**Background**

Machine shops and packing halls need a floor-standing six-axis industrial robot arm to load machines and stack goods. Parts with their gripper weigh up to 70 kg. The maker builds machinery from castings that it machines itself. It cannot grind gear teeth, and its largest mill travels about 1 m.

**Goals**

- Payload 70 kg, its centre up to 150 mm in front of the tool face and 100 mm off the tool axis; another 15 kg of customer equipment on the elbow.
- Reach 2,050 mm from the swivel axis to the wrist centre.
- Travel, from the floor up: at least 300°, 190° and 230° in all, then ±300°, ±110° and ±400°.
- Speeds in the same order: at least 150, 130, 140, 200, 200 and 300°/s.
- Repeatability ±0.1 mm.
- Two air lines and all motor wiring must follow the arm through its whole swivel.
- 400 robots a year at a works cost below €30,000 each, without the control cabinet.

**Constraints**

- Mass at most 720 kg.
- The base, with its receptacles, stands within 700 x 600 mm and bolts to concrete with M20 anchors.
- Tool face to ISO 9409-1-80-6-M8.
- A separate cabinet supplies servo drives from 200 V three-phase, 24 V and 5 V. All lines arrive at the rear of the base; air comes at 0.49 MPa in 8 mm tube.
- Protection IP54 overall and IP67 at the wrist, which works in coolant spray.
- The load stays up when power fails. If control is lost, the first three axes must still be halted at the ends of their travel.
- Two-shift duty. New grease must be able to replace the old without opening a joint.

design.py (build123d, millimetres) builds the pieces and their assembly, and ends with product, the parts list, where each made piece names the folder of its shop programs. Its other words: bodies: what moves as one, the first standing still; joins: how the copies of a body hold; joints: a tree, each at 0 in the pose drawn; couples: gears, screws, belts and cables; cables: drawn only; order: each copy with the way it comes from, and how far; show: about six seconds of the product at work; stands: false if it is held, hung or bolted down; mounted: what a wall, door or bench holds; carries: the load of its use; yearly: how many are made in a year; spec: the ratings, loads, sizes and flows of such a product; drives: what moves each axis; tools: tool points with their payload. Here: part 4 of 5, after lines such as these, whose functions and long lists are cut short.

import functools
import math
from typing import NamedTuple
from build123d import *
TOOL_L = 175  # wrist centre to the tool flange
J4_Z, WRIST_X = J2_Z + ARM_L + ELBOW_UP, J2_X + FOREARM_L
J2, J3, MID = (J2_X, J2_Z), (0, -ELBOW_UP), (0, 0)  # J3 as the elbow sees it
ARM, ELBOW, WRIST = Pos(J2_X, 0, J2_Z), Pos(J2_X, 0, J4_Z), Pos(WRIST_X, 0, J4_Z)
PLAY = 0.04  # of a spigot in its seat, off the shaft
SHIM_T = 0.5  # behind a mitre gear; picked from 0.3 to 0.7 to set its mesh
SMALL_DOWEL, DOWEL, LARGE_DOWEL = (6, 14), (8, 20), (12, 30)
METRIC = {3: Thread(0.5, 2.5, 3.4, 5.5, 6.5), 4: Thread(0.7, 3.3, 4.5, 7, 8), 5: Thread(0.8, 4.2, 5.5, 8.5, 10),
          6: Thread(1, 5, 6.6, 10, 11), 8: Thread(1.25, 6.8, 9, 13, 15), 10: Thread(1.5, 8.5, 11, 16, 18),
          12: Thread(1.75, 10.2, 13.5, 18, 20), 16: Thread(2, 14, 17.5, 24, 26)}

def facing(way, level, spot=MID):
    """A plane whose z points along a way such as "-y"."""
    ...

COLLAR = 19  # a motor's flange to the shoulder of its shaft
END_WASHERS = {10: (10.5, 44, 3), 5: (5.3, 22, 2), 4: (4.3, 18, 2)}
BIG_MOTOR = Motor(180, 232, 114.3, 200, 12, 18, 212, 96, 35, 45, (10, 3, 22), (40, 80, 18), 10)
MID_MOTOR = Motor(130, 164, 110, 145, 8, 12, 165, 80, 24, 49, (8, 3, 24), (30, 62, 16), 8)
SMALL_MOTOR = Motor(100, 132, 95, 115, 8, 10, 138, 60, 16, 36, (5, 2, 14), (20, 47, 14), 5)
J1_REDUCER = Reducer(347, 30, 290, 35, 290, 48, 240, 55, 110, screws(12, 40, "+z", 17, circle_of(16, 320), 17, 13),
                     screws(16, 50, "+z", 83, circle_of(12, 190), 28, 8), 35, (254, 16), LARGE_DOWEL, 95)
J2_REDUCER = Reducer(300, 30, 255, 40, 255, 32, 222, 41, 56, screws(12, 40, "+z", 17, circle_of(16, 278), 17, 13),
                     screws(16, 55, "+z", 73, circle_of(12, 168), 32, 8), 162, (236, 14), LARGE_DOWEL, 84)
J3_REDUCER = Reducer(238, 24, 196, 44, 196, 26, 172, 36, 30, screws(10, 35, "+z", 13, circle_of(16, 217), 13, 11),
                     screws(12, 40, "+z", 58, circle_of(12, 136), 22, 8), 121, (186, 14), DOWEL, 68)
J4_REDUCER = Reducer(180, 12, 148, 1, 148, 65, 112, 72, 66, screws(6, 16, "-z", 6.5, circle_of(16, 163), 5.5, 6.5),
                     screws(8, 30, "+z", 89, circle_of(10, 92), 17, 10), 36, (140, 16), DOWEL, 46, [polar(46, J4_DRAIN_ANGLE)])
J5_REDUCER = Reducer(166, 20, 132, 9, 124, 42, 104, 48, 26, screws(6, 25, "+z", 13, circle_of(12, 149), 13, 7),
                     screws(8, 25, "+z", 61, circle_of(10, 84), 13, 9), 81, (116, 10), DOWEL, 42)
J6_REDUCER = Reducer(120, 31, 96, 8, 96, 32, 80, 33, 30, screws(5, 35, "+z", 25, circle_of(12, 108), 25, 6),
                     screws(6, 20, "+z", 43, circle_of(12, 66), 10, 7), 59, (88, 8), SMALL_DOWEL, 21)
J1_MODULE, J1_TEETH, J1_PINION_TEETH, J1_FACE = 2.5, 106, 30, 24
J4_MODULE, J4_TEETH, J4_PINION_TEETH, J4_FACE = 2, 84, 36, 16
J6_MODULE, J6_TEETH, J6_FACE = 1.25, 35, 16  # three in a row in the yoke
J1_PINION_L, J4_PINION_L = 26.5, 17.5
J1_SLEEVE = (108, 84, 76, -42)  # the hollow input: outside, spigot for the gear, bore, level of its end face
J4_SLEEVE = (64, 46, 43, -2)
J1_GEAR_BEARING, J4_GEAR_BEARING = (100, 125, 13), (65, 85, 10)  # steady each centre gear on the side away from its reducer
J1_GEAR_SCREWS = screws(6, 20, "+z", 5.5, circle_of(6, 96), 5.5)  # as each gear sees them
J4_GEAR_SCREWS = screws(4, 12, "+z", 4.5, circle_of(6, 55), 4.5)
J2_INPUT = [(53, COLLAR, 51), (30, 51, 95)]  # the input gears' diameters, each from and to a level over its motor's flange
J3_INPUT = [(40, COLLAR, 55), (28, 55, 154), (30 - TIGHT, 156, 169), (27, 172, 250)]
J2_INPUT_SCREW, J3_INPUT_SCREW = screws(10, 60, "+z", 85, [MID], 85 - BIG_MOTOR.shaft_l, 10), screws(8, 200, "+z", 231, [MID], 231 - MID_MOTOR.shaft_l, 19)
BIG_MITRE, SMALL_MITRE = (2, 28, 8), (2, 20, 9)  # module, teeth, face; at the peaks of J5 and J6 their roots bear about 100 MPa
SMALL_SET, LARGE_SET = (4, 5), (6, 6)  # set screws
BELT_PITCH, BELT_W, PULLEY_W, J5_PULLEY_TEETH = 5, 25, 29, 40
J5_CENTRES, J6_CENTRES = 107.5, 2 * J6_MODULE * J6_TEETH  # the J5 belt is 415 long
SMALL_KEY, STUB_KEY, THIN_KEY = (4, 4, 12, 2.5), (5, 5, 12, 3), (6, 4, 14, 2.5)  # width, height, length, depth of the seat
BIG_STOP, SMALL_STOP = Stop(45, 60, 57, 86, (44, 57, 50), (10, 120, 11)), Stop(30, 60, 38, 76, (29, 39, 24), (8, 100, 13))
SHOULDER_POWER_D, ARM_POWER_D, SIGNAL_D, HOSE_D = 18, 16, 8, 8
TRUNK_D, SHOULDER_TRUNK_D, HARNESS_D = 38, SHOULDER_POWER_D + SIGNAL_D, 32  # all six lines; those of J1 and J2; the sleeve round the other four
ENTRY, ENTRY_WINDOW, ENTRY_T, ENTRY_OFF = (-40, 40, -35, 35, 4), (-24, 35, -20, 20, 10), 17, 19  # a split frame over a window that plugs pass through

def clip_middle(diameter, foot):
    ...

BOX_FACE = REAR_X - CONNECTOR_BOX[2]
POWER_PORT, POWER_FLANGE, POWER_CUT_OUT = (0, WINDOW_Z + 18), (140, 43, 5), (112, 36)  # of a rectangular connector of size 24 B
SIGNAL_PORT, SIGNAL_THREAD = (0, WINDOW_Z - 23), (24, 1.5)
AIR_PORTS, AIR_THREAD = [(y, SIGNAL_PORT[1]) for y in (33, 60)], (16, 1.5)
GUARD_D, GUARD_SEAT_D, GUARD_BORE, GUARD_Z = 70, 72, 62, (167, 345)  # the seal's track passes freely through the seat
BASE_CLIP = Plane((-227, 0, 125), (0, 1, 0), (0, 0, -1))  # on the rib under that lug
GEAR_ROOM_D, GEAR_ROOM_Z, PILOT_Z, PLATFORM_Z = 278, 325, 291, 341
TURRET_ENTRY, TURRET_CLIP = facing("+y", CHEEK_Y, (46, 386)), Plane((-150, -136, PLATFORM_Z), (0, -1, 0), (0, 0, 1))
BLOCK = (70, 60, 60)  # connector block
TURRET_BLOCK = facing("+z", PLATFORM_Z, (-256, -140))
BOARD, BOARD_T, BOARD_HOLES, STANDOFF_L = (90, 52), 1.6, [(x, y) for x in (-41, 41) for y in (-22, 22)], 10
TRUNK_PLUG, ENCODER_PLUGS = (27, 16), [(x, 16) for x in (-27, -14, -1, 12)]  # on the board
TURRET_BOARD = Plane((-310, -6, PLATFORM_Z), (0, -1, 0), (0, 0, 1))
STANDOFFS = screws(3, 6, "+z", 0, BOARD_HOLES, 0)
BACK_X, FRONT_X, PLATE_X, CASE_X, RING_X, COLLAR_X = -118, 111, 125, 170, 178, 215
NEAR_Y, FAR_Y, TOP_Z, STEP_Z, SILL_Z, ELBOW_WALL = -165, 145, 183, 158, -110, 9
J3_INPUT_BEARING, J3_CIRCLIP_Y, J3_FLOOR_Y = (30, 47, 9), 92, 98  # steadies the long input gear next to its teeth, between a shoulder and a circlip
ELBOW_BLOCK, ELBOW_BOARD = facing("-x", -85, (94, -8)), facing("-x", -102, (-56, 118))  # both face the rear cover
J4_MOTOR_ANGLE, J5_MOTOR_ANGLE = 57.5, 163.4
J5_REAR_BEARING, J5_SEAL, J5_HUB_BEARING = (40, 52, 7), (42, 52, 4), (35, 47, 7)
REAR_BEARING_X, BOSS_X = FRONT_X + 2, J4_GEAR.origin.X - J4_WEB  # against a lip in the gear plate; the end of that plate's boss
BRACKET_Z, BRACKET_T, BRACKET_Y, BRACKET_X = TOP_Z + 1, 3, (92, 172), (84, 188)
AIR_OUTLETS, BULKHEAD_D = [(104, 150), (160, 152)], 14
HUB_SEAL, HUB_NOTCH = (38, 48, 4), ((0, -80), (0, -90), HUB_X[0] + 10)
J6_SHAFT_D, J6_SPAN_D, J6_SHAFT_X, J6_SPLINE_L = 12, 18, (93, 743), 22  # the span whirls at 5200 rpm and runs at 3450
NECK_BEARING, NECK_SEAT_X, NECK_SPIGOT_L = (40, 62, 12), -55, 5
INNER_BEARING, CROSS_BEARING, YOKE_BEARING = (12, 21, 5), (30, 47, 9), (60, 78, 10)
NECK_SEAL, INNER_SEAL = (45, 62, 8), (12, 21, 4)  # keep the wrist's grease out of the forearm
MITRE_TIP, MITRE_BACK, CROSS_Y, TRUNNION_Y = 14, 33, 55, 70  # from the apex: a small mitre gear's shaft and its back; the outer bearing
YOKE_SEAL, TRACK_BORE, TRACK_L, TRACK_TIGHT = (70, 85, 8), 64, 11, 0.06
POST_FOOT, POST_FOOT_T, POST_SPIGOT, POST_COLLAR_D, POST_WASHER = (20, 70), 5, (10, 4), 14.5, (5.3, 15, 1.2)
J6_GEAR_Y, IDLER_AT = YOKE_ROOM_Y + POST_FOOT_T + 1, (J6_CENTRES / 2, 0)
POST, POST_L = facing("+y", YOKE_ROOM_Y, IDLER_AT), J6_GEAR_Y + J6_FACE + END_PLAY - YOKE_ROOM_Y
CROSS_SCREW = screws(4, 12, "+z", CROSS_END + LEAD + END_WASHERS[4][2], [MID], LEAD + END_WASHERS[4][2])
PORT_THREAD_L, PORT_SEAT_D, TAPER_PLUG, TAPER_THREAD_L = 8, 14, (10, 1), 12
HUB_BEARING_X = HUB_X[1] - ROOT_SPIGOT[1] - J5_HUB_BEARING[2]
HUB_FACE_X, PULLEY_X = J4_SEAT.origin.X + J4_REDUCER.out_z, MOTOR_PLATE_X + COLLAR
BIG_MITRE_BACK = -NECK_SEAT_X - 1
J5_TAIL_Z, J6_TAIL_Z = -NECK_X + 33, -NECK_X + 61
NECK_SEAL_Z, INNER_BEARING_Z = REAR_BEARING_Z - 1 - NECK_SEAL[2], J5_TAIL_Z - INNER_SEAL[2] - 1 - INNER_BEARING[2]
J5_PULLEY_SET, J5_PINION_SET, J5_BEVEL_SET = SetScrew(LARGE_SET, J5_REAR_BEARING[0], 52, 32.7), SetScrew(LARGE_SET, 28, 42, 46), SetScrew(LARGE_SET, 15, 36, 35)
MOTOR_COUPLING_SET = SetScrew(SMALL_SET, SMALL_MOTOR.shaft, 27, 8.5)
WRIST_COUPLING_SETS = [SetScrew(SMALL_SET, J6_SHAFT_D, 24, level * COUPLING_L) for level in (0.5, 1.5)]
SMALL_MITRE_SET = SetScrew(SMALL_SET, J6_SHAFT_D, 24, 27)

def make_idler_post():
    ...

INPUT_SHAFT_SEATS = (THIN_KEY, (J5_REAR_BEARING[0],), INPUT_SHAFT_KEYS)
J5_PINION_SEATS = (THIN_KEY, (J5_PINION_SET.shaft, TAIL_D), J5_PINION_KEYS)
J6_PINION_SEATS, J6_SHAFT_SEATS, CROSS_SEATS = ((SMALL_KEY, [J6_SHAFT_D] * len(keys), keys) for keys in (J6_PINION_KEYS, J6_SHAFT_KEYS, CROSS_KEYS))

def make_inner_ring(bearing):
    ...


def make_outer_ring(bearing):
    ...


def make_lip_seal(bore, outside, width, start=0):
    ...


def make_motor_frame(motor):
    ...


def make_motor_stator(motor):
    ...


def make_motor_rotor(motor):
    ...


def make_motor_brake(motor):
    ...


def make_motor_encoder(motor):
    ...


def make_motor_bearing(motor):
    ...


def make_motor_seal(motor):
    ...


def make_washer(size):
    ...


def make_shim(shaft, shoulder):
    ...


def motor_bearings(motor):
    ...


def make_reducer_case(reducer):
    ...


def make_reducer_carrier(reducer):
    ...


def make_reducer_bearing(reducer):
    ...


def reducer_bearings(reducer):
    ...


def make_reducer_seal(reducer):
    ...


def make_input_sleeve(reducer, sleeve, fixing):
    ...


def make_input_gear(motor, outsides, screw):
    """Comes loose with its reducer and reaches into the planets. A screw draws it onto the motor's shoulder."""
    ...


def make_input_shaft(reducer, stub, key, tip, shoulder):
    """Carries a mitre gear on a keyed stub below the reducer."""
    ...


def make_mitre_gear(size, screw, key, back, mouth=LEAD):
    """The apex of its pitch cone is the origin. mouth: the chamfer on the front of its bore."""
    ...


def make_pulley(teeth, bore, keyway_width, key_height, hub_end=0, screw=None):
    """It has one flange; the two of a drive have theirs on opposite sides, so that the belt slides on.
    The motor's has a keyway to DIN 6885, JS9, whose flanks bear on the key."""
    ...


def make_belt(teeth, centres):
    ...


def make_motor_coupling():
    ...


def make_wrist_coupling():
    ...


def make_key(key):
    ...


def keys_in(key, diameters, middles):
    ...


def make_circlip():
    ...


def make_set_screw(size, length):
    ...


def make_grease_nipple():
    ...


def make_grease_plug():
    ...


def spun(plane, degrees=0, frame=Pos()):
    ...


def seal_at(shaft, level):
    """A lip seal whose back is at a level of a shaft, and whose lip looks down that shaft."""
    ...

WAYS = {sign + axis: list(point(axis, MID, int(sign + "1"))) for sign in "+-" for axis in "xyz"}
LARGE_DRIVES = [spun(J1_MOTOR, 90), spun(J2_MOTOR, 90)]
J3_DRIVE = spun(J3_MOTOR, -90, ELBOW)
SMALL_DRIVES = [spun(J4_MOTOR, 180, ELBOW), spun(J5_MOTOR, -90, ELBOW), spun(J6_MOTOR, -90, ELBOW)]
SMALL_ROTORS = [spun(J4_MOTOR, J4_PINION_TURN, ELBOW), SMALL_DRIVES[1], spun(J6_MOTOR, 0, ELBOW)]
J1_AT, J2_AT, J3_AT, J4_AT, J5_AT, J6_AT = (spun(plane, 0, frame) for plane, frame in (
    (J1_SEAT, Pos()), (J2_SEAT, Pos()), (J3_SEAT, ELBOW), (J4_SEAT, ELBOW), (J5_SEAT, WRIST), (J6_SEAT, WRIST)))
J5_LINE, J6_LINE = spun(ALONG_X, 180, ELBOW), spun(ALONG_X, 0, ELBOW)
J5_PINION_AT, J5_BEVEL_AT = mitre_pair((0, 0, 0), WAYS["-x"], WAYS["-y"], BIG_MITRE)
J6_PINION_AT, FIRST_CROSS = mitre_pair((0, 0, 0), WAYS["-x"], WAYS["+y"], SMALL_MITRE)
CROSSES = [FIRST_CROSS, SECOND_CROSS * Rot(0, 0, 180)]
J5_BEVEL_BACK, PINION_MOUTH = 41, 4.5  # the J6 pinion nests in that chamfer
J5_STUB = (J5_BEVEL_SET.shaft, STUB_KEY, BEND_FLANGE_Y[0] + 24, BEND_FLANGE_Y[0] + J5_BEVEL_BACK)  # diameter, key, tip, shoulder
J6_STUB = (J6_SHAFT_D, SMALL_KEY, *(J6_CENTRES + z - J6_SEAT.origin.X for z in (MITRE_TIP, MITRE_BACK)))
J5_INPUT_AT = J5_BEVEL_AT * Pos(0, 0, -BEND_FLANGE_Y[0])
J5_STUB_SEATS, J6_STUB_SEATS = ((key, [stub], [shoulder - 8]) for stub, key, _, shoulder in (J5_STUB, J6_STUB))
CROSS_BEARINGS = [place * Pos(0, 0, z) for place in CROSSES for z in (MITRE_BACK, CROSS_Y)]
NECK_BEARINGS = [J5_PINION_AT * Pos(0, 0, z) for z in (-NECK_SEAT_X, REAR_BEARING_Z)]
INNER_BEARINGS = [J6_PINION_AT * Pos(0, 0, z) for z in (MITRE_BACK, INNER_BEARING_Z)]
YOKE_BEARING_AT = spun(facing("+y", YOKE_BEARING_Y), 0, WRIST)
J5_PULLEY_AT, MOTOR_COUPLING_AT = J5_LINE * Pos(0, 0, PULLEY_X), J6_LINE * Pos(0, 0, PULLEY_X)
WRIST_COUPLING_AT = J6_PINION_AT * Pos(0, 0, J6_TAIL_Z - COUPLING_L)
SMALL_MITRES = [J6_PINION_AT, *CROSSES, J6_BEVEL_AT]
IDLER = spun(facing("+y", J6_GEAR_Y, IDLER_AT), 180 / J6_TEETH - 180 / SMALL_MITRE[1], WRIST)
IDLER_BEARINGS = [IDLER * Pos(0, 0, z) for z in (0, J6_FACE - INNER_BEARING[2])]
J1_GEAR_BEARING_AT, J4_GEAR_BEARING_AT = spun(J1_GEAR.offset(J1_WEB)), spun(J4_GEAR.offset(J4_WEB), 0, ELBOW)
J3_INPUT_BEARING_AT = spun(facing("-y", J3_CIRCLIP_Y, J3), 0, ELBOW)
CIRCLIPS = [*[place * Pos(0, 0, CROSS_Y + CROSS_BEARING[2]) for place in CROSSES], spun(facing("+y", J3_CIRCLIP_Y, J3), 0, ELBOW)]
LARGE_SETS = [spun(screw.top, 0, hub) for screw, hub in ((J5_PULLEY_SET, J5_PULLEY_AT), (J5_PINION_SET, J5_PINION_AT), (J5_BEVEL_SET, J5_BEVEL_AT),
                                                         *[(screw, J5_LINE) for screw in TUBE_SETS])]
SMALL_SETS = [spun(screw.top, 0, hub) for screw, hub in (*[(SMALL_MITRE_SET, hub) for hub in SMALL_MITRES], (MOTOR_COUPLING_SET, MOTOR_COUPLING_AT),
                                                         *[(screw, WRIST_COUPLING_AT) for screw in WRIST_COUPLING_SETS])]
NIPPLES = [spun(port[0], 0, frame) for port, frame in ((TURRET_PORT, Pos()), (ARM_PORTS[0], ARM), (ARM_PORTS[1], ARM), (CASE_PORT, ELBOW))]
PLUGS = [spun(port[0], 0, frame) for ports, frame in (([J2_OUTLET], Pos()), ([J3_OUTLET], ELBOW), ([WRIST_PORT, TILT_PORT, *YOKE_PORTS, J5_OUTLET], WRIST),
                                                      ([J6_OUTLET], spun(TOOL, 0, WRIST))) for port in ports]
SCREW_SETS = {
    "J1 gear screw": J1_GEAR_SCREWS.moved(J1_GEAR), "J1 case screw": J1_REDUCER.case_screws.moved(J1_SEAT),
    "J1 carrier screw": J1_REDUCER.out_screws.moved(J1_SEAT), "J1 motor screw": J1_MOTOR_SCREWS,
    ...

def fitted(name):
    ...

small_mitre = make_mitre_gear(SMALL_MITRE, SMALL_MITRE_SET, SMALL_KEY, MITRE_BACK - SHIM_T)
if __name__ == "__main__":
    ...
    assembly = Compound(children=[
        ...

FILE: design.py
        *[place * make_motor_brake(BIG_MOTOR) for place in LARGE_DRIVES],  # Large motor brake
        *[place * make_motor_encoder(BIG_MOTOR) for place in LARGE_DRIVES],  # Large motor encoder
        *[place * make_motor_seal(BIG_MOTOR) for place in LARGE_DRIVES],  # Large motor seal
        *[place * at * make_motor_bearing(BIG_MOTOR) for place in LARGE_DRIVES for at in motor_bearings(BIG_MOTOR)],  # Large motor bearing
        J3_DRIVE * make_motor_frame(MID_MOTOR),  # Medium motor frame-1
        J3_DRIVE * make_motor_stator(MID_MOTOR),  # Medium motor stator-1
        J3_DRIVE * make_motor_rotor(MID_MOTOR),  # Medium motor rotor-1
        J3_DRIVE * make_motor_brake(MID_MOTOR),  # Medium motor brake-1
        J3_DRIVE * make_motor_encoder(MID_MOTOR),  # Medium motor encoder-1
        J3_DRIVE * make_motor_seal(MID_MOTOR),  # Medium motor seal-1
        *[J3_DRIVE * at * make_motor_bearing(MID_MOTOR) for at in motor_bearings(MID_MOTOR)],  # Medium motor bearing
        *[place * make_motor_frame(SMALL_MOTOR) for place in SMALL_DRIVES],  # Small motor frame
        *[place * make_motor_stator(SMALL_MOTOR) for place in SMALL_DRIVES],  # Small motor stator
        *[place * make_motor_rotor(SMALL_MOTOR) for place in SMALL_ROTORS],  # Small motor rotor
        *[place * make_motor_brake(SMALL_MOTOR) for place in SMALL_DRIVES],  # Small motor brake
        *[place * make_motor_encoder(SMALL_MOTOR) for place in SMALL_DRIVES],  # Small motor encoder
        *[place * make_motor_seal(SMALL_MOTOR) for place in SMALL_DRIVES],  # Small motor seal
        *[place * at * make_motor_bearing(SMALL_MOTOR) for place in SMALL_DRIVES for at in motor_bearings(SMALL_MOTOR)],  # Small motor bearing
        # Reducers
        J1_AT * make_reducer_case(J1_REDUCER),  # J1 reducer case-1
        J1_AT * make_reducer_carrier(J1_REDUCER),  # J1 reducer carrier-1
        J1_AT * make_reducer_seal(J1_REDUCER),  # J1 reducer seal-1
        *[J1_AT * at * make_reducer_bearing(J1_REDUCER) for at in reducer_bearings(J1_REDUCER)],  # J1 reducer bearing
        J1_AT * make_input_sleeve(J1_REDUCER, J1_SLEEVE, J1_GEAR_SCREWS),  # J1 reducer input-1
        J2_AT * make_reducer_case(J2_REDUCER),  # J2 reducer case-1
        J2_AT * make_reducer_carrier(J2_REDUCER),  # J2 reducer carrier-1
        J2_AT * make_reducer_seal(J2_REDUCER),  # J2 reducer seal-1
        *[J2_AT * at * make_reducer_bearing(J2_REDUCER) for at in reducer_bearings(J2_REDUCER)],  # J2 reducer bearing
        LARGE_DRIVES[1] * make_input_gear(BIG_MOTOR, J2_INPUT, J2_INPUT_SCREW),  # J2 reducer input-1
        J3_AT * make_reducer_case(J3_REDUCER),  # J3 reducer case-1
        J3_AT * make_reducer_carrier(J3_REDUCER),  # J3 reducer carrier-1
        J3_AT * make_reducer_seal(J3_REDUCER),  # J3 reducer seal-1
        *[J3_AT * at * make_reducer_bearing(J3_REDUCER) for at in reducer_bearings(J3_REDUCER)],  # J3 reducer bearing
        J3_DRIVE * make_input_gear(MID_MOTOR, J3_INPUT, J3_INPUT_SCREW),  # J3 reducer input-1
        J4_AT * make_reducer_case(J4_REDUCER),  # J4 reducer case-1
        J4_AT * make_reducer_carrier(J4_REDUCER),  # J4 reducer carrier-1
        J4_AT * make_reducer_seal(J4_REDUCER),  # J4 reducer seal-1
        *[J4_AT * at * make_reducer_bearing(J4_REDUCER) for at in reducer_bearings(J4_REDUCER)],  # J4 reducer bearing
        J4_AT * make_input_sleeve(J4_REDUCER, J4_SLEEVE, J4_GEAR_SCREWS),  # J4 reducer input-1
        J5_AT * make_reducer_case(J5_REDUCER),  # J5 reducer case-1
        J5_AT * make_reducer_carrier(J5_REDUCER),  # J5 reducer carrier-1
        J5_AT * make_reducer_seal(J5_REDUCER),  # J5 reducer seal-1
        *[J5_AT * at * make_reducer_bearing(J5_REDUCER) for at in reducer_bearings(J5_REDUCER)],  # J5 reducer bearing
        J5_INPUT_AT * make_input_shaft(J5_REDUCER, *J5_STUB),  # J5 reducer input-1
        J6_AT * make_reducer_case(J6_REDUCER),  # J6 reducer case-1
        J6_AT * make_reducer_carrier(J6_REDUCER),  # J6 reducer carrier-1
        J6_AT * make_reducer_seal(J6_REDUCER),  # J6 reducer seal-1
        *[J6_AT * at * make_reducer_bearing(J6_REDUCER) for at in reducer_bearings(J6_REDUCER)],  # J6 reducer bearing
        J6_AT * make_input_shaft(J6_REDUCER, *J6_STUB),  # J6 reducer input-1
        # Wrist drive line
        SMALL_ROTORS[1] * Pos(0, 0, COLLAR) * make_pulley(J5_PULLEY_TEETH, SMALL_MOTOR.shaft, *SMALL_MOTOR.key[:2]),  # J5 motor pulley-1
        J5_PULLEY_AT * make_pulley(J5_PULLEY_TEETH, J5_PULLEY_SET.shaft, THIN_KEY[0] + PLAY, THIN_KEY[1] - THIN_KEY[3], FRONT_X - PULLEY_X, J5_PULLEY_SET),  # J5 shaft pulley-1
        spun(facing("+x", PULLEY_X), J5_MOTOR_ANGLE, ELBOW) * make_belt(J5_PULLEY_TEETH, J5_CENTRES),  # J5 belt-1
        spun(POST, 0, WRIST) * make_idler_post(),  # Idler post-1
        spun(POST.offset(POST_L), 0, WRIST) * make_washer(POST_WASHER),  # Idler washer-1
        MOTOR_COUPLING_AT * make_motor_coupling(),  # Motor coupling-1
        WRIST_COUPLING_AT * make_wrist_coupling(),  # Wrist coupling-1
        J5_PINION_AT * make_mitre_gear(BIG_MITRE, J5_PINION_SET, THIN_KEY, BIG_MITRE_BACK, PINION_MOUTH),  # J5 mitre pinion-1
        J5_BEVEL_AT * make_mitre_gear(BIG_MITRE, J5_BEVEL_SET, STUB_KEY, J5_BEVEL_BACK - SHIM_T),  # J5 mitre gear-1
        *[place * small_mitre for place in SMALL_MITRES],  # J6 mitre gear
        J5_BEVEL_AT * make_shim(J5_BEVEL_SET.shaft, J5_BEVEL_BACK),  # Large shim-1
        *[place * make_shim(J6_SHAFT_D, MITRE_BACK) for place in SMALL_MITRES],  # Small shim
        *[place * make_set_screw(*LARGE_SET) for place in LARGE_SETS],  # Large set screw
        *[place * make_set_screw(*SMALL_SET) for place in SMALL_SETS],  # Small set screw
        *[place * at * make_key(THIN_KEY) for place, seats in ((J5_LINE, INPUT_SHAFT_SEATS), (J5_PINION_AT, J5_PINION_SEATS)) for at in keys_in(*seats)],  # Flat key
        *[place * at * make_key(SMALL_KEY) for place, seats in ((J6_LINE, J6_SHAFT_SEATS), (J6_PINION_AT, J6_PINION_SEATS), *[(cross, CROSS_SEATS) for cross in CROSSES], (J6_AT, J6_STUB_SEATS)) for at in keys_in(*seats)],  # Square key
        *[J5_INPUT_AT * at * make_key(STUB_KEY) for at in keys_in(*J5_STUB_SEATS)],  # Stub key
        J5_LINE * Pos(0, 0, REAR_BEARING_X) * make_inner_ring(J5_REAR_BEARING),  # Rear bearing inner-1
        J5_LINE * Pos(0, 0, REAR_BEARING_X) * make_outer_ring(J5_REAR_BEARING),  # Rear bearing outer-1
        J5_LINE * Pos(0, 0, BOSS_X - J5_SEAL[2]) * make_lip_seal(*J5_SEAL),  # Input shaft seal-1
        seal_at(J6_LINE, HUB_FACE_X + HUB_SEAL[2]) * make_lip_seal(*HUB_SEAL),  # Hub seal-1
        seal_at(J5_PINION_AT, NECK_SEAL_Z + NECK_SEAL[2]) * make_lip_seal(*NECK_SEAL),  # Neck seal-1
        seal_at(J5_PINION_AT, J5_TAIL_Z) * make_lip_seal(*INNER_SEAL),  # Centre seal-1
        J5_LINE * Pos(0, 0, HUB_BEARING_X) * make_inner_ring(J5_HUB_BEARING),  # Hub bearing inner-1
        J5_LINE * Pos(0, 0, HUB_BEARING_X) * make_outer_ring(J5_HUB_BEARING),  # Hub bearing outer-1
        *[place * make_inner_ring(NECK_BEARING) for place in NECK_BEARINGS],  # Neck bearing inner
        *[place * make_outer_ring(NECK_BEARING) for place in NECK_BEARINGS],  # Neck bearing outer
        *[place * make_inner_ring(INNER_BEARING) for place in INNER_BEARINGS],  # Centre bearing inner
        *[place * make_outer_ring(INNER_BEARING) for place in INNER_BEARINGS],  # Centre bearing outer
        *[place * make_inner_ring(CROSS_BEARING) for place in CROSS_BEARINGS],  # Cross bearing inner
        *[place * make_outer_ring(CROSS_BEARING) for place in CROSS_BEARINGS],  # Cross bearing outer
        YOKE_BEARING_AT * make_inner_ring(YOKE_BEARING),  # Yoke bearing inner-1
        YOKE_BEARING_AT * make_outer_ring(YOKE_BEARING),  # Yoke bearing outer-1
        *[place * make_inner_ring(INNER_BEARING) for place in IDLER_BEARINGS],  # Idler bearing inner
        *[place * make_outer_ring(INNER_BEARING) for place in IDLER_BEARINGS],  # Idler bearing outer
        J1_GEAR_BEARING_AT * make_inner_ring(J1_GEAR_BEARING),  # J1 gear bearing inner-1
        J1_GEAR_BEARING_AT * make_outer_ring(J1_GEAR_BEARING),  # J1 gear bearing outer-1
        J4_GEAR_BEARING_AT * make_inner_ring(J4_GEAR_BEARING),  # J4 gear bearing inner-1
        J4_GEAR_BEARING_AT * make_outer_ring(J4_GEAR_BEARING),  # J4 gear bearing outer-1
        J3_INPUT_BEARING_AT * make_inner_ring(J3_INPUT_BEARING),  # J3 input bearing inner-1
        J3_INPUT_BEARING_AT * make_outer_ring(J3_INPUT_BEARING),  # J3 input bearing outer-1
        *[place * make_circlip() for place in CIRCLIPS],  # Circlip
        *[place * make_grease_nipple() for place in NIPPLES],  # Grease nipple
        *[place * make_grease_plug() for place in PLUGS],  # Grease plug
        LARGE_DRIVES[0] * Pos(0, 0, COLLAR + J1_PINION_L) * make_washer(END_WASHERS[BIG_MOTOR.end_screw]),  # Large end washer-1
        *[place * Pos(0, 0, COLLAR + hub) * make_washer(END_WASHERS[SMALL_MOTOR.end_screw]) for place, hub in zip(SMALL_ROTORS, (J4_PINION_L, PULLEY_W))],  # Small end washer
        *[place * Pos(0, 0, J6_GEAR_Y + J6_FACE) * make_washer(END_WASHERS[CROSS_SCREW.size]) for place in CROSSES],  # J6 gear washer
        # Screws
        *fitted("J1 pinion screw"),  # J1 pinion screw
        *fitted("J4 pinion screw"),  # J4 pinion screw
        *fitted("J5 pulley screw"),  # J5 pulley screw
        *fitted("J1 gear screw"),  # J1 gear screw
        *fitted("J1 case screw"),  # J1 case screw
        *fitted("J1 carrier screw"),  # J1 carrier screw
        *fitted("J1 motor screw"),  # J1 motor screw
        *fitted("J2 input screw"),  # J2 input screw
        *fitted("J3 input screw"),  # J3 input screw
        *fitted("J6 gear screw"),  # J6 gear screw
        *fitted("Base clip screw"),  # Base clip screw
        *fitted("Turret clip screw"),  # Turret clip screw
        *fitted("Turret frame screw"),  # Turret frame screw
        *fitted("Elbow frame screw"),  # Elbow frame screw
        *fitted("Receptacle screw"),  # Receptacle screw
        *fitted("Motor block screw"),  # Motor block screw
        *fitted("J1 stop screw"),  # J1 stop screw
        *fitted("J2 stop screw"),  # J2 stop screw
        *fitted("J3 stop screw"),  # J3 stop screw
        *fitted("Jack screw"),  # Jack screw
        *fitted("Box screw"),  # Box screw
        *fitted("Earth screw"),  # Earth screw
        *fitted("Hood screw"),  # Hood screw
        *fitted("Turret block screw"),  # Turret block screw
        *fitted("Turret board screw"),  # Turret board screw
        *fitted("J2 case screw"),  # J2 case screw
        *fitted("J2 carrier screw"),  # J2 carrier screw
        *fitted("J2 motor screw"),  # J2 motor screw
        *fitted("J2 cover screw"),  # J2 cover screw
        *fitted("Shoulder cover screw"),  # Shoulder cover screw
        *fitted("Head cover screw"),  # Head cover screw
        *fitted("Clip screw"),  # Clip screw
        *fitted("J3 case screw"),  # J3 case screw
        *fitted("J3 carrier screw"),  # J3 carrier screw
        *fitted("J3 motor screw"),  # J3 motor screw
        *fitted("J3 cover screw"),  # J3 cover screw
        *fitted("Rear cover screw"),  # Rear cover screw
        *fitted("Elbow block screw"),  # Elbow block screw
        *fitted("Elbow board screw"),  # Elbow board screw
        *fitted("Gear plate screw"),  # Gear plate screw
        *fitted("Motor plate screw"),  # Motor plate screw
        *fitted("Gear case screw"),  # Gear case screw
        *fitted("Bracket screw"),  # Bracket screw
        *fitted("J4 motor screw"),  # J4 motor screw
        *fitted("J5 motor screw"),  # J5 motor screw
        *fitted("J6 motor screw"),  # J6 motor screw
        *fitted("J4 gear screw"),  # J4 gear screw
        *fitted("J4 case screw"),  # J4 case screw
        *fitted("J4 carrier screw"),  # J4 carrier screw
        *fitted("Forearm screw"),  # Forearm screw
        *fitted("Wrist screw"),  # Wrist screw
        *fitted("J5 case screw"),  # J5 case screw
        *fitted("J5 carrier screw"),  # J5 carrier screw
        *fitted("J6 case screw"),  # J6 case screw
        *fitted("J6 carrier screw"),  # J6 carrier screw
        *fitted("Bend arm screw"),  # Bend arm screw
        *fitted("Cap screw"),  # Cap screw
        *fitted("Yoke cover screw"),  # Yoke cover screw
        *fitted("Post screw"),  # Post screw
        *fitted("Idler screw"),  # Idler screw
    ])


# ================================================================ product
def one(*names):
    return [f"{name}-1" for name in names]


def numbered(name, *numbers):
    return [f"{name}-{n}" for n in numbers]


def screw_copies(*names):
    return [f"{name}-{n + 1}" for name in names for n in range(len(SCREW_SETS[name].seats))]


def washer_copies(*names):
    return [copy.replace("screw", "washer") for copy in screw_copies(*names)]


def motor_body(size, n):
    return [f"{size} motor {part}-{n}" for part in ("frame", "stator", "brake", "encoder", "seal")] + numbered(f"{size} motor bearing", 2 * n - 1, 2 * n)


def whole_motor(size, n):
    return motor_body(size, n) + [f"{size} motor rotor-{n}"]


def reducer_body(axis):
    return one(f"{axis} reducer case", f"{axis} reducer seal") + numbered(f"{axis} reducer bearing", 1, 2)


def bare_reducer(axis):
    return reducer_body(axis) + one(f"{axis} reducer carrier")


def whole_reducer(axis):
    return bare_reducer(axis) + one(f"{axis} reducer input")


def whole_bearing(name, n=1):
    return [f"{name} bearing inner-{n}", f"{name} bearing outer-{n}"]


def cross_body(n):
    return [*[f"{name}-{n}" for name in ("Cross shaft", "J6 gear", "J6 gear washer", "J6 gear screw")], *[f"{name}-{n + 1}" for name in ("J6 mitre gear", "Small shim", "Small set screw")],
            *numbered("Square key", 2 * n + 2, 2 * n + 3), *numbered("Cross bearing inner", 2 * n - 1, 2 * n)]


def made(material, finish, **names):
    return {name: {"folder": folder, "material": material, "finish": finish} for folder, name in names.items()}


def bought(name, finish, grams, material="steel C45", **more):
    return {"bought": name, "finish": finish, "material": material, "grams": grams, **more}


def stud(diameter, pitch, start, end, male=True):
    return {"male": male, "d": diameter, "pitch": pitch, "from": [0, 0, start], "to": [0, 0, end]}

def threads_for(group):
    return [{"male": False, "d": group.size, "pitch": METRIC[group.size].pitch, "from": list(mouth.origin),
             "to": list(mouth.offset(-group.thread_depth).origin)} for mouth in group.mouths]


def set_screw_thread(*group):
    return [{"male": False, "d": screw.size[0], "pitch": METRIC[screw.size[0]].pitch, "from": [0, screw.hub / 2, screw.level], "to": [0, screw.shaft / 2, screw.level]} for screw in group]


def motor_pieces(size, motor, rating, grams):
    finishes = {"frame": "black paint", "stator": "copper", "rotor": "steel", "brake": "steel", "encoder": "black plastic", "seal": "black rubber", "bearing": "steel"}
    materials = {"frame": "aluminium A380", "encoder": "PBT-GF30", "seal": "rubber NBR"}
    name = f"AC servo motor 200 V {rating}, to 4000 rpm, {motor.square} flange, short keyed shaft, with 24 V brake, and an absolute encoder that reports the winding's heat"
    pieces = {f"{size} motor {part}": bought(name, finish, mass, materials.get(part, "steel C45")) for (part, finish), mass in zip(finishes.items(), grams)}
    screw = motor.end_screw
    pieces[f"{size} motor rotor"]["threads"] = [stud(screw, METRIC[screw].pitch, motor.shaft_l, motor.shaft_l - 2.8 * screw, male=False)]
    return pieces


def reducer_pieces(axis, reducer, kind, torque, tilting, grams, input_threads=()):
    name = f"{kind} cycloidal reducer {reducer.ratio}:1, flange {reducer.flange}, rated {torque} N m, tilting moment {tilting} N m"
    case, carrier, bearing, seal, driver = grams
    return {f"{axis} reducer case": bought(name, "white paint", case), f"{axis} reducer bearing": bought(name, "steel", bearing),
            f"{axis} reducer carrier": bought(name, "steel", carrier, threads=threads_for(reducer.out_screws)),
            f"{axis} reducer seal": bought(name, "black rubber", seal, "rubber NBR"),
            f"{axis} reducer input": bought(name, "steel", driver, threads=list(input_threads))}


def bearing_pieces(name, sold_as, grams=None):
    return {f"{name} bearing {ring}": bought(sold_as, "steel", round(grams * share), "bearing steel 100Cr6") if grams else {"bought": sold_as}
            for ring, share in (("inner", 0.3), ("outer", 0.7))}


def put(names, way=None, travel=0):
    step = {"put": [names] if isinstance(names, str) else names}
    return {**step, "from": WAYS[way] if isinstance(way, str) else list(way), "travel": travel} if way else step


def screw_in(name):
    group = SCREW_SETS[name]
    return put(screw_copies(name), tuple(group.seats[0].z_dir), group.length + group.sink + 5)


def bench(name, *steps):
    return {"group": name, "steps": list(steps)}


def key_in(name, place):
    return put(name, tuple(Plane(place).x_dir), 10)


def set_in(size, n):
    return put(f"{size} set screw-{n}", tuple(Plane({"Large": LARGE_SETS, "Small": SMALL_SETS}[size][n - 1]).z_dir), 15)


def plug_in(*numbers):
    return [put(f"Grease plug-{n}", tuple(Plane(PLUGS[n - 1]).z_dir), 15) for n in numbers]


def cross_shaft_steps(n):
    place = CROSSES[n - 1]
    return [bench(f"cross shaft {n}", put(f"Cross shaft-{n}"), put(whole_bearing("Cross", 2 * n - 1), "-y", 40), put(whole_bearing("Cross", 2 * n), "+y", 55),
                  put(f"Small shim-{n + 1}", "-y", 20), key_in(f"Square key-{2 * n + 2}", place), key_in(f"Square key-{2 * n + 3}", place),
                  put(f"J6 mitre gear-{n + 1}", "-y", 25), set_in("Small", n + 1)),
            put(f"@cross shaft {n}", "+y", 100), put(f"Circlip-{n}", "+y", 45)]


def stop_steps(n, way, name="Stop", stop=BIG_STOP):
    group = f"{name} {n}"
    return [bench(group, put(f"{name} pin-{n}"), put(f"{name} sleeve-{n}", way, stop.sleeve[2] + 5)), put(f"@{group}", way, stop.socket + 5)]


def board_steps(n, link, way):
    return [put(f"Connector block-{n}", way, 70), screw_in(f"{link} block screw"), put(numbered("Standoff", *range(4 * n - 3, 4 * n + 1)), way, 30),
            put(f"Encoder board-{n}", way, 30), screw_in(f"{link} board screw")]


def hinge(name, on, moves, at, way, limits=None):
    return {"name": name, "type": "hinge", "on": on, "moves": moves, "at": list(at.position), "axis": WAYS[way], **({"range": limits} if limits else {})}


def geared(axis, follower, ratio):
    return {"follows": follower, "drive": axis, "ratio": ratio, "between": one(f"{axis} reducer input", f"{axis} reducer carrier"), "unit": True}


def drive(joint, size, n, rated, peak, speed, **more):
    return {"joint": joint, "by": [f"{size} motor stator-{n}", f"{size} motor rotor-{n}"], "rated": rated, "peak": peak, "speed": speed, "brake": True, **more}


def heading(way):
    return Vector(WAYS[way] if isinstance(way, str) else way).normalized()


def cable(diameter, finish, *stations):
    """Each station is a body, a point in that body's frame and the way that the cable runs there."""
    frames = {"base": Pos(), "turret": Pos(), "lower arm": ARM, "elbow": ELBOW}
    return {"d": diameter, "finish": finish, "through": [[body, list((frames[body] * Pos(at)).position), list(heading(way))] for body, at, way in stations]}


def beside(across, stations):
    """The stations of a line that starts so far off the middle of a bundle, and turns with it."""
    line, across, before = [], Vector(across), heading(stations[0][2])
    for body, at, way in stations:
        normal = before.cross(heading(way))
        if normal.length > 1e-6:
            across = across.rotate(Axis((0, 0, 0), normal), before.get_angle(heading(way)))
        line.append((body, Vector(at) + across, way))
        before = heading(way)
    return line


def through_clip(body, diameter, foot, way):
    return [(body, clip_middle(diameter, foot) + heading(way) * end, way) for end in (-12, 12)]


def in_frame(body, entry, level, way, across=MID):
    """A station on the sleeve's axis through an entry frame, or beside it."""
    return body, entry.from_local_coords((ENTRY_OFF + across[0], across[1], level)), way


PAINT, LEAD_FINISH, SIGNAL_FINISH, HOSE_FINISH = "white paint", "black rubber", "grey plastic", "blue plastic"
BOX_INSIDE = BOX_FACE + 11
BASE_LOOP = [*through_clip("base", TRUNK_D, BASE_CLIP, "+x"), ("base", (-140, -28, 88), (0.8, -0.55, -0.25)), ("base", (0, -112, 40), (1, 0, -0.15)), ("base", (112, 0, 28), "+y"),
             ("base", (0, 112, 28), "-x"), ("base", (-75, 42, 38), (0, -1, 0.3)), ("base", (-30, -12, 92), (0.6, -0.05, 0.8)), ("base", (0, 0, GUARD_Z[0] + 10), "+z")]


def trunk(diameter, finish, port, across, *stations):
    """A line from the connector box, through the clip and round the slack loop in the base, up the guard tube."""
    return cable(diameter, finish, ("base", (BOX_INSIDE, *port), "+x"), *beside((0, *across), BASE_LOOP), *stations)


def air_line(hole, outlet, *stations):
    """On from the sleeve, and out through a grommet to its outlet."""
    x, z = hole
    return cable(HOSE_D, HOSE_FINISH, *stations, *[("elbow", (x, y, z), "+y") for y in (FAR_Y - ELBOW_WALL - 2, FAR_Y + 1)], ("elbow", (x + 12, FAR_Y + 27, z + 24), (0.45, -0.05, 0.9)),
                 ("elbow", (outlet[0], outlet[1] + 2, 146), "+z"), ("elbow", (*outlet, BRACKET_Z - 13), "+z"))


BLOCK_FRONT, BLOCK_TOP, BLOCK_FACE_X = TURRET_BLOCK.origin.X + BLOCK[0] / 2, PLATFORM_Z + BLOCK[2], ELBOW_BLOCK.origin.X
TURRET_PLUGS, ELBOW_PLUGS = ([board.from_local_coords((*spot, STANDOFF_L + BOARD_T + 6)) for spot in (TRUNK_PLUG, *ENCODER_PLUGS)] for board in (TURRET_BOARD, ELBOW_BOARD))
product = {
    "name": "Six-axis industrial robot, 70 kg payload",
    "yearly": 400,
    "pieces": {
        **made("cast iron", PAINT, base="Base"),
        **made("ductile iron", PAINT, turret="Turret", lower_arm="Lower arm"),
        **made("aluminium A356", PAINT, hood="Hood", j2_cover="J2 cover", j3_cover="J3 cover", rear_cover="Rear cover"),
        **made("aluminium A356", PAINT, elbow_housing="Elbow housing", gear_case="Gear case", forearm="Forearm", wrist_body="Wrist body",
               tilt_housing="Tilt housing"),  # these carry load, and are heat treated to T6 before they are machined
        **made("aluminium 6061-T6", PAINT, connector_box="Connector box", gear_plate="Gear plate", forearm_hub="Forearm hub", bend_arm="Bend arm", bend_cap="Bend cap"),
        **made("aluminium 6061-T6", "aluminium", motor_block="Motor block", motor_plate="Motor plate"),
        **made("aluminium 5052-H32", PAINT, arm_cover="Arm cover", yoke_cover="Yoke cover"),
        **made("steel DC01", PAINT, air_bracket="Air bracket"),
        **made("rubber NBR", "black rubber", yoke_gasket="Yoke gasket"),
        **made("foam", "light grey plastic", hood_seal="Hood seal"),  # closed-cell EPDM, self-adhesive
        **made("alloy steel 42CrMo4", "steel", j1_gear="J1 gear", j1_pinion="J1 pinion", j4_gear="J4 gear", j4_pinion="J4 pinion",
               j6_gear="J6 gear", j6_idler="J6 idler"),  # nitrided
        **made("steel C45", "steel", guard_tube="Guard tube", j5_input_shaft="J5 input shaft", j5_drive_tube="J5 drive tube", j5_pinion_shaft="J5 pinion shaft",
               j6_drive_shaft="J6 drive shaft", j6_pinion_shaft="J6 pinion shaft", cross_shaft="Cross shaft", idler_post="Idler post"),
        **made("structural steel S355", "zinc steel", stop_pin="Stop pin", j3_stop_pin="J3 stop pin"),
        **made("stainless steel 420", "steel", seal_track="Seal track"),
        **made("steel C45", "blackened steel", tool_flange="Tool flange"),
        **made("FR4", "green plastic", encoder_board="Encoder board"),
        **motor_pieces("Large", BIG_MOTOR, "4.5 kW, 28.6 N m, 72 N m peak", (5200, 8000, 6200, 3000, 350, 15, 370)),
        **motor_pieces("Medium", MID_MOTOR, "3 kW, 14.3 N m, 43 N m peak", (2400, 3600, 2700, 1400, 250, 10, 200)),
        **motor_pieces("Small", SMALL_MOTOR, "1.5 kW, 4.8 N m, 14 N m peak", (1200, 1800, 1200, 700, 140, 6, 105)),
        **reducer_pieces("J1", J1_REDUCER, "hollow", 1960, 8800, (18500, 23000, 650, 25, 3000), threads_for(J1_GEAR_SCREWS.moved(facing("-z", J1_SLEEVE[3])))),
        **reducer_pieces("J2", J2_REDUCER, "solid", 3700, 7000, (10500, 21000, 550, 22, 500)),
        **reducer_pieces("J3", J3_REDUCER, "solid", 1600, 4000, (6500, 12400, 420, 14, 900)),
        **reducer_pieces("J4", J4_REDUCER, "hollow", 400, 2000, (3400, 3500, 550, 12, 850), threads_for(J4_GEAR_SCREWS.moved(facing("-z", J4_SLEEVE[3])))),
        **reducer_pieces("J5", J5_REDUCER, "solid", 400, 1600, (2400, 3300, 150, 8, 220)),
        **reducer_pieces("J6", J6_REDUCER, "solid", 170, 780, (1500, 1280, 60, 4, 210)),
        **bearing_pieces("Rear", "ball bearing 6808-2RS 40 x 52 x 7", 33), **bearing_pieces("Hub", "ball bearing 6807-2RS 35 x 47 x 7", 30),
        **bearing_pieces("Neck", "ball bearing 6908-2RS 40 x 62 x 12", 112), **bearing_pieces("Yoke", "ball bearing 6812 60 x 78 x 10", 104),
        **bearing_pieces("J1 gear", "ball bearing 6820 100 x 125 x 13", 310), **bearing_pieces("J4 gear", "ball bearing 6813 65 x 85 x 10", 125),
        **bearing_pieces("J3 input", "ball bearing 6906 30 x 47 x 9", 45), **bearing_pieces("Cross", "ball bearing 6906-2RS 30 x 47 x 9", 48),
        **bearing_pieces("Centre", "BEARING 6801"), **bearing_pieces("Idler", "BEARING 6801"),
        "J5 mitre pinion": bought("hardened mitre gear, module 2, 28 teeth, face 8, bore 28", "steel", 215, threads=set_screw_thread(J5_PINION_SET)),
        "J5 mitre gear": bought("hardened mitre gear, module 2, 28 teeth, face 8, bore 15", "steel", 185, threads=set_screw_thread(J5_BEVEL_SET)),
        "J6 mitre gear": bought("hardened mitre gear, module 2, 20 teeth, face 9, bore 12", "steel", 85, threads=set_screw_thread(SMALL_MITRE_SET)),
        "Large shim": bought("shim ring DIN 988 15 x 21 x 0.5", "steel", 0.7), "Small shim": bought("shim ring DIN 988 12 x 18 x 0.5", "steel", 0.6),
        "J5 motor pulley": bought("steel timing pulley HTD 5M, 40 teeth, 25 mm belt, one flange, bore 16", "steel", 600),
        "J5 shaft pulley": bought("steel timing pulley HTD 5M, 40 teeth, 25 mm belt, one flange, bore 40", "steel", 420, threads=set_screw_thread(J5_PULLEY_SET)),
        "J5 belt": bought("timing belt round-tooth 5 mm, 25 wide, endless, 415 long", "black rubber", 38, "rubber CR"),
        "Motor coupling": bought("hardened sleeve coupling, keyed 16 to an involute spline of module 0.8, 20 teeth", "steel", 115, threads=set_screw_thread(MOTOR_COUPLING_SET)),
        "Wrist coupling": bought("keyed sleeve coupling 12 to 12, two set screws", "steel", 110, threads=set_screw_thread(*WRIST_COUPLING_SETS)),
        "Large set screw": {"bought": "ISO4026 M{}x{}".format(*LARGE_SET)}, "Small set screw": {"bought": "ISO4026 M{}x{}".format(*SMALL_SET)},
        "Flat key": bought("parallel key DIN 6885 6 x 4 x 14", "steel", 2.4),
        "Square key": bought("parallel key DIN 6885 4 x 4 x 12", "steel", 1.4),
        "Stub key": bought("parallel key DIN 6885 5 x 5 x 12", "steel", 2.1),
        "Circlip": bought("bore circlip DIN 472 47 x 1.75", "blackened steel", 6, "spring steel", flexible=True),
        "Yoke seal": bought("double-lip oil seal TC {}-{}-{}, NBR".format(*YOKE_SEAL), "black rubber", 20, "rubber NBR"),
        "Guard tube seal": bought("double-lip oil seal TC 70-90-10, NBR", "black rubber", 35, "rubber NBR"),
        **{name: bought("oil seal {}-{}-{}, NBR".format(*size), "black rubber", grams, "rubber NBR")
           for name, size, grams in (("Input shaft seal", J5_SEAL, 6), ("Hub seal", HUB_SEAL, 5), ("Neck seal", NECK_SEAL, 16), ("Centre seal", INNER_SEAL, 2))},
        "Large end washer": bought("shaft end washer 10.5 x 44 x 3", "blackened steel", 34),
        "Small end washer": bought("shaft end washer 5.3 x 22 x 2", "blackened steel", 6),
        "J6 gear washer": bought("shaft end washer 4.3 x 18 x 2", "blackened steel", 4),
        "Idler washer": bought("large washer ISO 7093 5.3 x 15 x 1.2", "steel", 1.5),
        **{f"{name} washer": bought("hardened washer ISO 7089 8.4 x 16 x 1.6, 300 HV", "zinc steel", 1.8) for name in ("Motor plate", "Gear case", "Forearm", "Wrist")},
        **{f"{name} dowel": {"bought": "ISO2338 {}x{}".format(*size)}
           for name, size in (("Large", LARGE_DOWEL), ("Small", SMALL_DOWEL), *[(name, DOWEL) for name in ("Carrier", "Plate", "Case", "Block", "Forearm", "Bend")])},
        **{name: bought("urethane buffer sleeve {} x {} x {}, 95 Shore A".format(*stop.sleeve), "white plastic", grams, "TPU")
           for name, stop, grams in (("Stop sleeve", BIG_STOP, 58), ("J3 stop sleeve", SMALL_STOP, 15))},
        **{name: bought("taper screw plug DIN 906 M10 x 1", "zinc steel", 4, threads=[stud(*TAPER_PLUG, 0, -PORT_THREAD_L)]) for name in ("Drain plug", "Access plug")},
        "Grease nipple": bought("grease nipple M6, DIN 71412 A, straight", "zinc steel", 3, threads=[stud(6, 1, 0, -5.5)]),
        "Grease plug": bought("screw plug M6 with collar and hexagon socket", "zinc steel", 2, threads=[stud(6, 1, 0, -6)]),
        "Power receptacle": bought("keyed modular bulkhead connector, size 24 B, 500 V: 6 contacts of 70 A, 12 of 25 A, 12 of 5 A, earth on its frame", "zinc steel", 330, "aluminium A380"),
        "Signal receptacle": bought("keyed circular receptacle M24, 26 contacts, 60 V 3 A", "zinc steel", 55, "zinc", threads=[stud(*SIGNAL_THREAD, 0, -10)]),
        "Air inlet": bought("push-in bulkhead union M16 x 1.5 for 8 mm tube", "nickel", 34, "brass C360", threads=[stud(*AIR_THREAD, 0, -10)]),
        "Air outlet": bought("push-in bulkhead elbow M14 x 1 for 8 mm tube", "white plastic", 30, "PBT-GF30", threads=[stud(BULKHEAD_D, 1, 0, -16)]),
        "Bulkhead nut": bought("lock nut M14 x 1", "nickel", 7, "brass C360", threads=[stud(BULKHEAD_D, 1, 0, -5, male=False)]),
        "Connector block": bought("keyed modular connector block, 500 V, 40 A, 100 A peak", "grey plastic", 300, "PA6-GF30"),
        "Standoff": bought("male-female hexagon standoff M3 x 10 + 6, 5.5 across flats, brass", "brass", 2, "brass C360",
                           threads=[stud(3, 0.5, 0, -STANDOFFS.length), stud(3, 0.5, STANDOFF_L, STANDOFF_L - 6, male=False)]),
        "Entry frame": bought("split cable entry frame 80 x 70 with gasket, and a split grommet that grips a 32 mm sleeve, IP65", "black plastic", 95, "PA6-GF30"),
        "Guard bush": bought("flanged cable bush for a 62 mm bore, polyamide", "black plastic", 13, "PA6"),
        "Hose grommet": bought("rubber bush for a 12 mm hole and an 8 mm tube", "black rubber", 1, "rubber NBR"),
        **{name: bought(f"P-clip for a {d} mm bundle, M6", "black plastic", 10, "PA6")
           for name, d in (("Base clip", TRUNK_D), ("Turret clip", SHOULDER_TRUNK_D), ("Harness clip", HARNESS_D))},
        # The screws are grade 12.9 and go in with thread locker, the plugs with thread sealant, and every machined joint that
        # holds grease or keeps water out has a bead of flange sealant; these are not drawn
        **{name: {"bought": f"ISO4762 M{group.size}x{group.length}", "finish": "blackened steel" if name == "J6 carrier screw" else "zinc steel"}
           for name, group in SCREW_SETS.items()},
    },
    "bodies": {
        "base": one("Base", "J1 reducer carrier"),
        "turret": [*one("Turret", "Hood", "Hood seal", "J2 cover", "Guard tube seal", "J1 gear bearing inner", "Connector block", "Encoder board", "Entry frame", "Turret clip",
                        "Grease nipple", "Grease plug"),
                   *numbered("Stop pin", 1, 2, 3), *numbered("Stop sleeve", 1, 2, 3), *numbered("Standoff", 1, 2, 3, 4),
                   *reducer_body("J1"), *reducer_body("J2"), *motor_body("Large", 1), *motor_body("Large", 2),
                   *screw_copies("J1 case screw", "J1 motor screw", "J1 stop screw", "J2 stop screw", "Hood screw", "Turret block screw", "Turret board screw",
                                 "Turret clip screw", "Turret frame screw", "J2 case screw", "J2 motor screw", "J2 cover screw")],
        "lower arm": [*one("Lower arm", "J2 reducer carrier", "J3 reducer carrier", "Carrier dowel"), "Large dowel-2", *numbered("Arm cover", 1, 2), *numbered("Harness clip", 1, 2),
                      *numbered("Grease nipple", 2, 3), *screw_copies("J2 carrier screw", "J3 carrier screw", "Shoulder cover screw", "Head cover screw", "Clip screw")],
        "elbow": [*one("Elbow housing", "J3 cover", "Rear cover", "Gear plate", "Motor block", "Motor plate", "Gear case", "Air bracket", "Rear bearing outer", "Input shaft seal",
                       "J3 input bearing outer", "J4 gear bearing inner", "J5 belt", "J3 stop pin", "J3 stop sleeve", "Access plug"),
                  "Connector block-2", "Encoder board-2", "Entry frame-2", "Grease nipple-4", "Grease plug-2", "Circlip-3", *numbered("Standoff", 5, 6, 7, 8), *washer_copies("Motor plate screw", "Gear case screw"),
                  *[copy for name in ("Plate dowel", "Case dowel", "Block dowel", "Air outlet", "Bulkhead nut", "Hose grommet") for copy in numbered(name, 1, 2)],
                  *reducer_body("J3"), *reducer_body("J4"), *motor_body("Medium", 1), *motor_body("Small", 1), *motor_body("Small", 2), *motor_body("Small", 3),
                  *screw_copies("J3 case screw", "J3 motor screw", "J3 cover screw", "Rear cover screw", "Elbow block screw", "Elbow board screw", "Elbow frame screw", "Gear plate screw",
                                "Motor block screw", "Motor plate screw", "Gear case screw", "Bracket screw", "J4 motor screw", "J5 motor screw", "J6 motor screw", "J4 case screw",
                                "Jack screw", "J3 stop screw")],
        "forearm": [*one("Forearm", "Forearm hub", "J4 reducer carrier", "Wrist body", "Hub seal", "Neck seal", "Hub bearing outer", "Yoke bearing inner", "Circlip", "Seal track"),
                    "Carrier dowel-2", *numbered("Forearm dowel", 1, 2), "Grease plug-3", "Drain plug-2", *numbered("Neck bearing outer", 1, 2), *numbered("Cross bearing outer", 1, 2),
                    *reducer_body("J5"), *washer_copies("Forearm screw", "Wrist screw"), *screw_copies("J4 carrier screw", "Forearm screw", "Wrist screw", "J5 case screw")],
        "hand": [*one("Tilt housing", "Bend arm", "Bend cap", "Yoke gasket", "Yoke cover", "Idler post", "Idler washer", "J5 reducer carrier", "Yoke bearing outer", "Yoke seal"),
                 "Circlip-2", "Carrier dowel-3", *numbered("Bend dowel", 1, 2), *numbered("Grease plug", 4, 5, 6, 7), *numbered("Cross bearing outer", 3, 4), *numbered("Idler bearing inner", 1, 2),
                 *reducer_body("J6"), *screw_copies("J5 carrier screw", "J6 case screw", "Bend arm screw", "Cap screw", "Yoke cover screw", "Post screw", "Idler screw")],
        "flange": [*one("Tool flange", "J6 reducer carrier", "Small dowel"), "Grease plug-8", *screw_copies("J6 carrier screw")],
        "J1 input": [*one("J1 reducer input", "J1 gear", "J1 gear bearing outer"), *screw_copies("J1 gear screw")],
        "J1 rotor": one("Large motor rotor", "J1 pinion", "Large end washer", "J1 pinion screw"),
        "J2 rotor": ["Large motor rotor-2", *one("J2 reducer input", "J2 input screw")],
        "J3 rotor": one("Medium motor rotor", "J3 reducer input", "J3 input screw", "J3 input bearing inner"),
        "J4 input": [*one("J4 reducer input", "J4 gear", "J4 gear bearing outer"), *screw_copies("J4 gear screw")],
        "J4 rotor": one("Small motor rotor", "J4 pinion", "Small end washer", "J4 pinion screw"),
        "J5 input": [*one("J5 reducer input", "J5 mitre gear", "Large shim", "Stub key"), "Large set screw-3"],
        "J5 shaft": [*one("J5 input shaft", "J5 drive tube", "J5 pinion shaft", "J5 mitre pinion", "J5 shaft pulley", "Rear bearing inner", "Hub bearing inner", "Centre seal"),
                     *numbered("Flat key", 1, 2, 3), *numbered("Large set screw", 1, 2, 4, 5), *numbered("Neck bearing inner", 1, 2), *numbered("Centre bearing outer", 1, 2)],
        "J5 rotor": ["Small motor rotor-2", "Small end washer-2", *one("J5 motor pulley", "J5 pulley screw")],
        "J6 input": ["J6 reducer input-1", "J6 mitre gear-4", "Small shim-4", "Square key-8", "Small set screw-4"],
        "J6 second cross": cross_body(2),
        "J6 idler": ["J6 idler-1", *numbered("Idler bearing outer", 1, 2)],
        "J6 first cross": cross_body(1),
        "J6 rotor": ["Small motor rotor-3", *one("Motor coupling", "J6 drive shaft", "Wrist coupling", "J6 pinion shaft", "J6 mitre gear", "Small shim"),
                     *numbered("Square key", 1, 2, 3), *numbered("Small set screw", 1, 5, 6, 7), *numbered("Centre bearing inner", 1, 2)],
    },
    "joins": [[*pair, "press"] for pair in [
        one("Guard tube", "Base"), one("Guard tube seal", "Turret"), one("Input shaft seal", "Gear plate"), one("Hub seal", "Forearm hub"), one("Neck seal", "Wrist body"),
        one("Centre seal", "J5 pinion shaft"), one("Seal track", "Wrist body"), one("Rear bearing inner", "J5 input shaft"), one("Rear bearing outer", "Gear plate"),
        one("Hub bearing inner", "J5 input shaft"), one("J1 gear bearing outer", "J1 gear"), one("J4 gear bearing outer", "J4 gear"), one("J3 input bearing outer", "Elbow housing"),
        one("Yoke bearing outer", "Tilt housing"), one("Yoke seal", "Tilt housing"), one("J3 stop sleeve", "J3 stop pin"),
        *[(f"{name}-{n}", f"{holder}-1") for n in (1, 2) for name, holder in (
            ("Plate dowel", "Gear plate"), ("Case dowel", "Gear plate"), ("Block dowel", "Gear plate"), ("Bend dowel", "Tilt housing"), ("Hose grommet", "Elbow housing"),
            ("Guard bush", "Guard tube"), ("Neck bearing inner", "J5 pinion shaft"), ("Centre bearing inner", "J6 pinion shaft"), ("Idler bearing outer", "J6 idler"))],
        *zip([*numbered("Large dowel", 1, 2), *numbered("Carrier dowel", 1, 2, 3), "Small dowel-1"], [f"J{n} reducer carrier-1" for n in range(1, 7)]),
        *zip(numbered("Forearm dowel", 1, 2), one("Forearm hub", "Wrist body")), *zip(numbered("Stop sleeve", 1, 2, 3), numbered("Stop pin", 1, 2, 3)),
        *[(copy, f"Cross shaft-{n}") for n in (1, 2) for copy in numbered("Cross bearing inner", 2 * n - 1, 2 * n) + numbered("Square key", 2 * n + 2, 2 * n + 3)],
        *zip(numbered("Flat key", 1, 2, 3), one("J5 input shaft", "J5 pinion shaft", "J5 pinion shaft")),
        *zip(numbered("Square key", 1, 2, 3, 8), one("J6 drive shaft", "J6 pinion shaft", "J6 pinion shaft", "J6 reducer input")), one("Stub key", "J5 reducer input"),
    ]] + [[*pair, "snap"] for pair in zip(numbered("Circlip", 1, 2, 3), one("Wrist body", "Tilt housing", "Elbow housing"))] + [[*one("Hood seal", "Turret"), "glue"]],
    "joints": [
        hinge("J1", "base", "turret", J1_AT, "+z", [-165, 165]),
        hinge("J2", "turret", "lower arm", J2_AT, "-y", [-135, 80]),
        # Against the lower arm, this range and the stop beyond each end keep the wrist off the barrel and the harness off the beam.
        hinge("J3", "lower arm", "elbow", J3_AT, "-y", [-80, 180]),
        hinge("J4", "elbow", "forearm", J4_AT, "+x", [-360, 360]),
        hinge("J5", "forearm", "hand", WRIST, "-y", [-125, 125]),
        hinge("J6", "hand", "flange", J6_AT, "+x", [-450, 450]),
        hinge("J1 input", "turret", "J1 input", J1_AT, "+z"),
        hinge("J1 rotor", "turret", "J1 rotor", LARGE_DRIVES[0], "+z"),
        hinge("J2 rotor", "turret", "J2 rotor", LARGE_DRIVES[1], "-y"),
        hinge("J3 rotor", "elbow", "J3 rotor", J3_DRIVE, "-y"),
        hinge("J4 input", "elbow", "J4 input", J4_AT, "+x"),
        hinge("J4 rotor", "elbow", "J4 rotor", SMALL_DRIVES[0], "+x"),
        hinge("J5 input", "forearm", "J5 input", J5_AT, "-y"),
        hinge("J5 shaft", "forearm", "J5 shaft", NECK_BEARINGS[0], "+x"),
        hinge("J5 rotor", "elbow", "J5 rotor", SMALL_DRIVES[1], "+x"),
        hinge("J6 input", "hand", "J6 input", J6_AT, "+x"),
        hinge("J6 second cross", "hand", "J6 second cross", CROSS_BEARINGS[2], "+y"),
        hinge("J6 idler", "hand", "J6 idler", IDLER, "+y"),
        hinge("J6 first cross", "forearm", "J6 first cross", CROSS_BEARINGS[0], "+y"),
        hinge("J6 rotor", "forearm", "J6 rotor", INNER_BEARINGS[0], "+x"),  # its rear end runs in the motor on the elbow
    ],
    "couples": [  # turning J4 also turns J5 and J6, and J5 turns J6; the controller makes up for it, and these terms are left out
        geared("J1", "J1 input", -J1_REDUCER.ratio),
        {"follows": "J1 rotor", "drive": "J1 input", "ratio": -J1_TEETH / J1_PINION_TEETH, "between": one("J1 pinion", "J1 gear")},
        geared("J2", "J2 rotor", J2_REDUCER.ratio),
        geared("J3", "J3 rotor", -J3_REDUCER.ratio),
        geared("J4", "J4 input", J4_REDUCER.ratio),
        {"follows": "J4 rotor", "drive": "J4 input", "ratio": -J4_TEETH / J4_PINION_TEETH, "between": one("J4 pinion", "J4 gear")},
        geared("J5", "J5 input", J5_REDUCER.ratio),
        {"follows": "J5 shaft", "drive": "J5 input", "ratio": 1, "between": one("J5 mitre pinion", "J5 mitre gear")},
        {"follows": "J5 rotor", "drive": "J5 shaft", "between": one("J5 motor pulley", "J5 shaft pulley"), "belt": "J5 belt-1"},
        geared("J6", "J6 input", J6_REDUCER.ratio),
        {"follows": "J6 second cross", "drive": "J6 input", "ratio": -1, "between": numbered("J6 mitre gear", 3, 4)},
        {"follows": "J6 idler", "drive": "J6 second cross", "ratio": -1, "between": ["J6 idler-1", "J6 gear-2"]},
        {"follows": "J6 first cross", "drive": "J6 idler", "ratio": -1, "between": one("J6 gear", "J6 idler")},
        {"follows": "J6 rotor", "drive": "J6 first cross", "ratio": 1, "between": numbered("J6 mitre gear", 1, 2)},
    ],
    "drives": [  # motor x ratio x 0.8, or the reducer's or the wrist's rating where that is less; J6 also turns with J5
        drive("J1", "Large", 1, 1960, 4900, 175), drive("J2", "Large", 2, 3650, 9100, 145), drive("J3", "Medium", 1, 1380, 3060, 165),
        drive("J4", "Small", 1, 300, 800, 235), drive("J5", "Small", 2, 300, 800, 235, **{"with": "J4"}), drive("J6", "Small", 3, 150, 400, 350, **{"with": "J4"}),
    ],
    "tools": [{"on": "Tool flange-1", "at": [WRIST_X + TOOL_L, 0, J4_Z], "payload_kg": 70}],
    "carries": [{"on": ["Tool flange-1"], "newtons": 687}, {"on": ["Elbow housing-1"], "newtons": 147}],
    # Rails, all from the controller's cabinet through the two receptacles at the base:
    #   200 V three-phase from six servo amplifiers: J1 and J2 40 A rated, 100 A peak on 6 mm2; J3 18 A, 54 A peak on 2.5 mm2;
    #       J4, J5 and J6 9 A, 26 A peak on 1.5 mm2; thin-wall ETFE cores, which the amplifiers guard against overload and shorts.
    #   Earth: a core to each motor, whose flange earths the turret or the elbow; the base by the receptacle's shell and the earth screw.
    #       The lower arm carries only the sheathed harness, and no wire passes J4.
    #   24 V, 5 A fused, from the cabinet's brake relays, one output a brake (0.5 to 1.1 A), on two cores of each motor's lead.
    #   5 V, 1 A from the cabinet's encoder supply to the two encoder boards, fused on each; an encoder takes 0.1 A and one RS-485 pair,
    #       over which it also reports the thermistor in its motor's winding.
    #   3.6 V from the lithium cell on each board keeps the encoders' turns while the cabinet is off, at 40 uA each.
    #   Air, 0.49 MPa: two 8 mm tubes from the inlets at the base to the outlets on the elbow.
    # The cabinet's two-channel stop circuit opens the drives' contactors and the brake relays; the arm has no button and no fan.
    # The motors' heat leaves through their flanges into the castings; that of J5 and J6 by way of the motor block and the gear plate.
    # Shoulder power and signal lines -> block under the hood -> J1 and J2 leads, first board -> J1 and J2 encoders, with two sockets spare.
    # Arm power and signal lines -> sleeve -> block in the elbow -> J3 to J6 leads, second board -> J3 to J6 encoders. Power lines are screened.
    # J1 twists the six lines over the 1.2 m between the clip in the base and their next grip, which is 140 degrees a metre.
    "cables": [
        trunk(SHOULDER_POWER_D, LEAD_FINISH, (-12, POWER_PORT[1]), (-8.5, 4.5), ("turret", (-12, -9, 336), (0.3, 0, 1)), ("turret", (-13, -67, 398), (-0.2, -1, 0.1)), ("turret", (-67, -127, 383), (-1, -0.4, -0.4)),
              *beside((0, -4, 0), through_clip("turret", SHOULDER_TRUNK_D, TURRET_CLIP, "-x")), ("turret", (BLOCK_FRONT, -140, 358), "-x")),
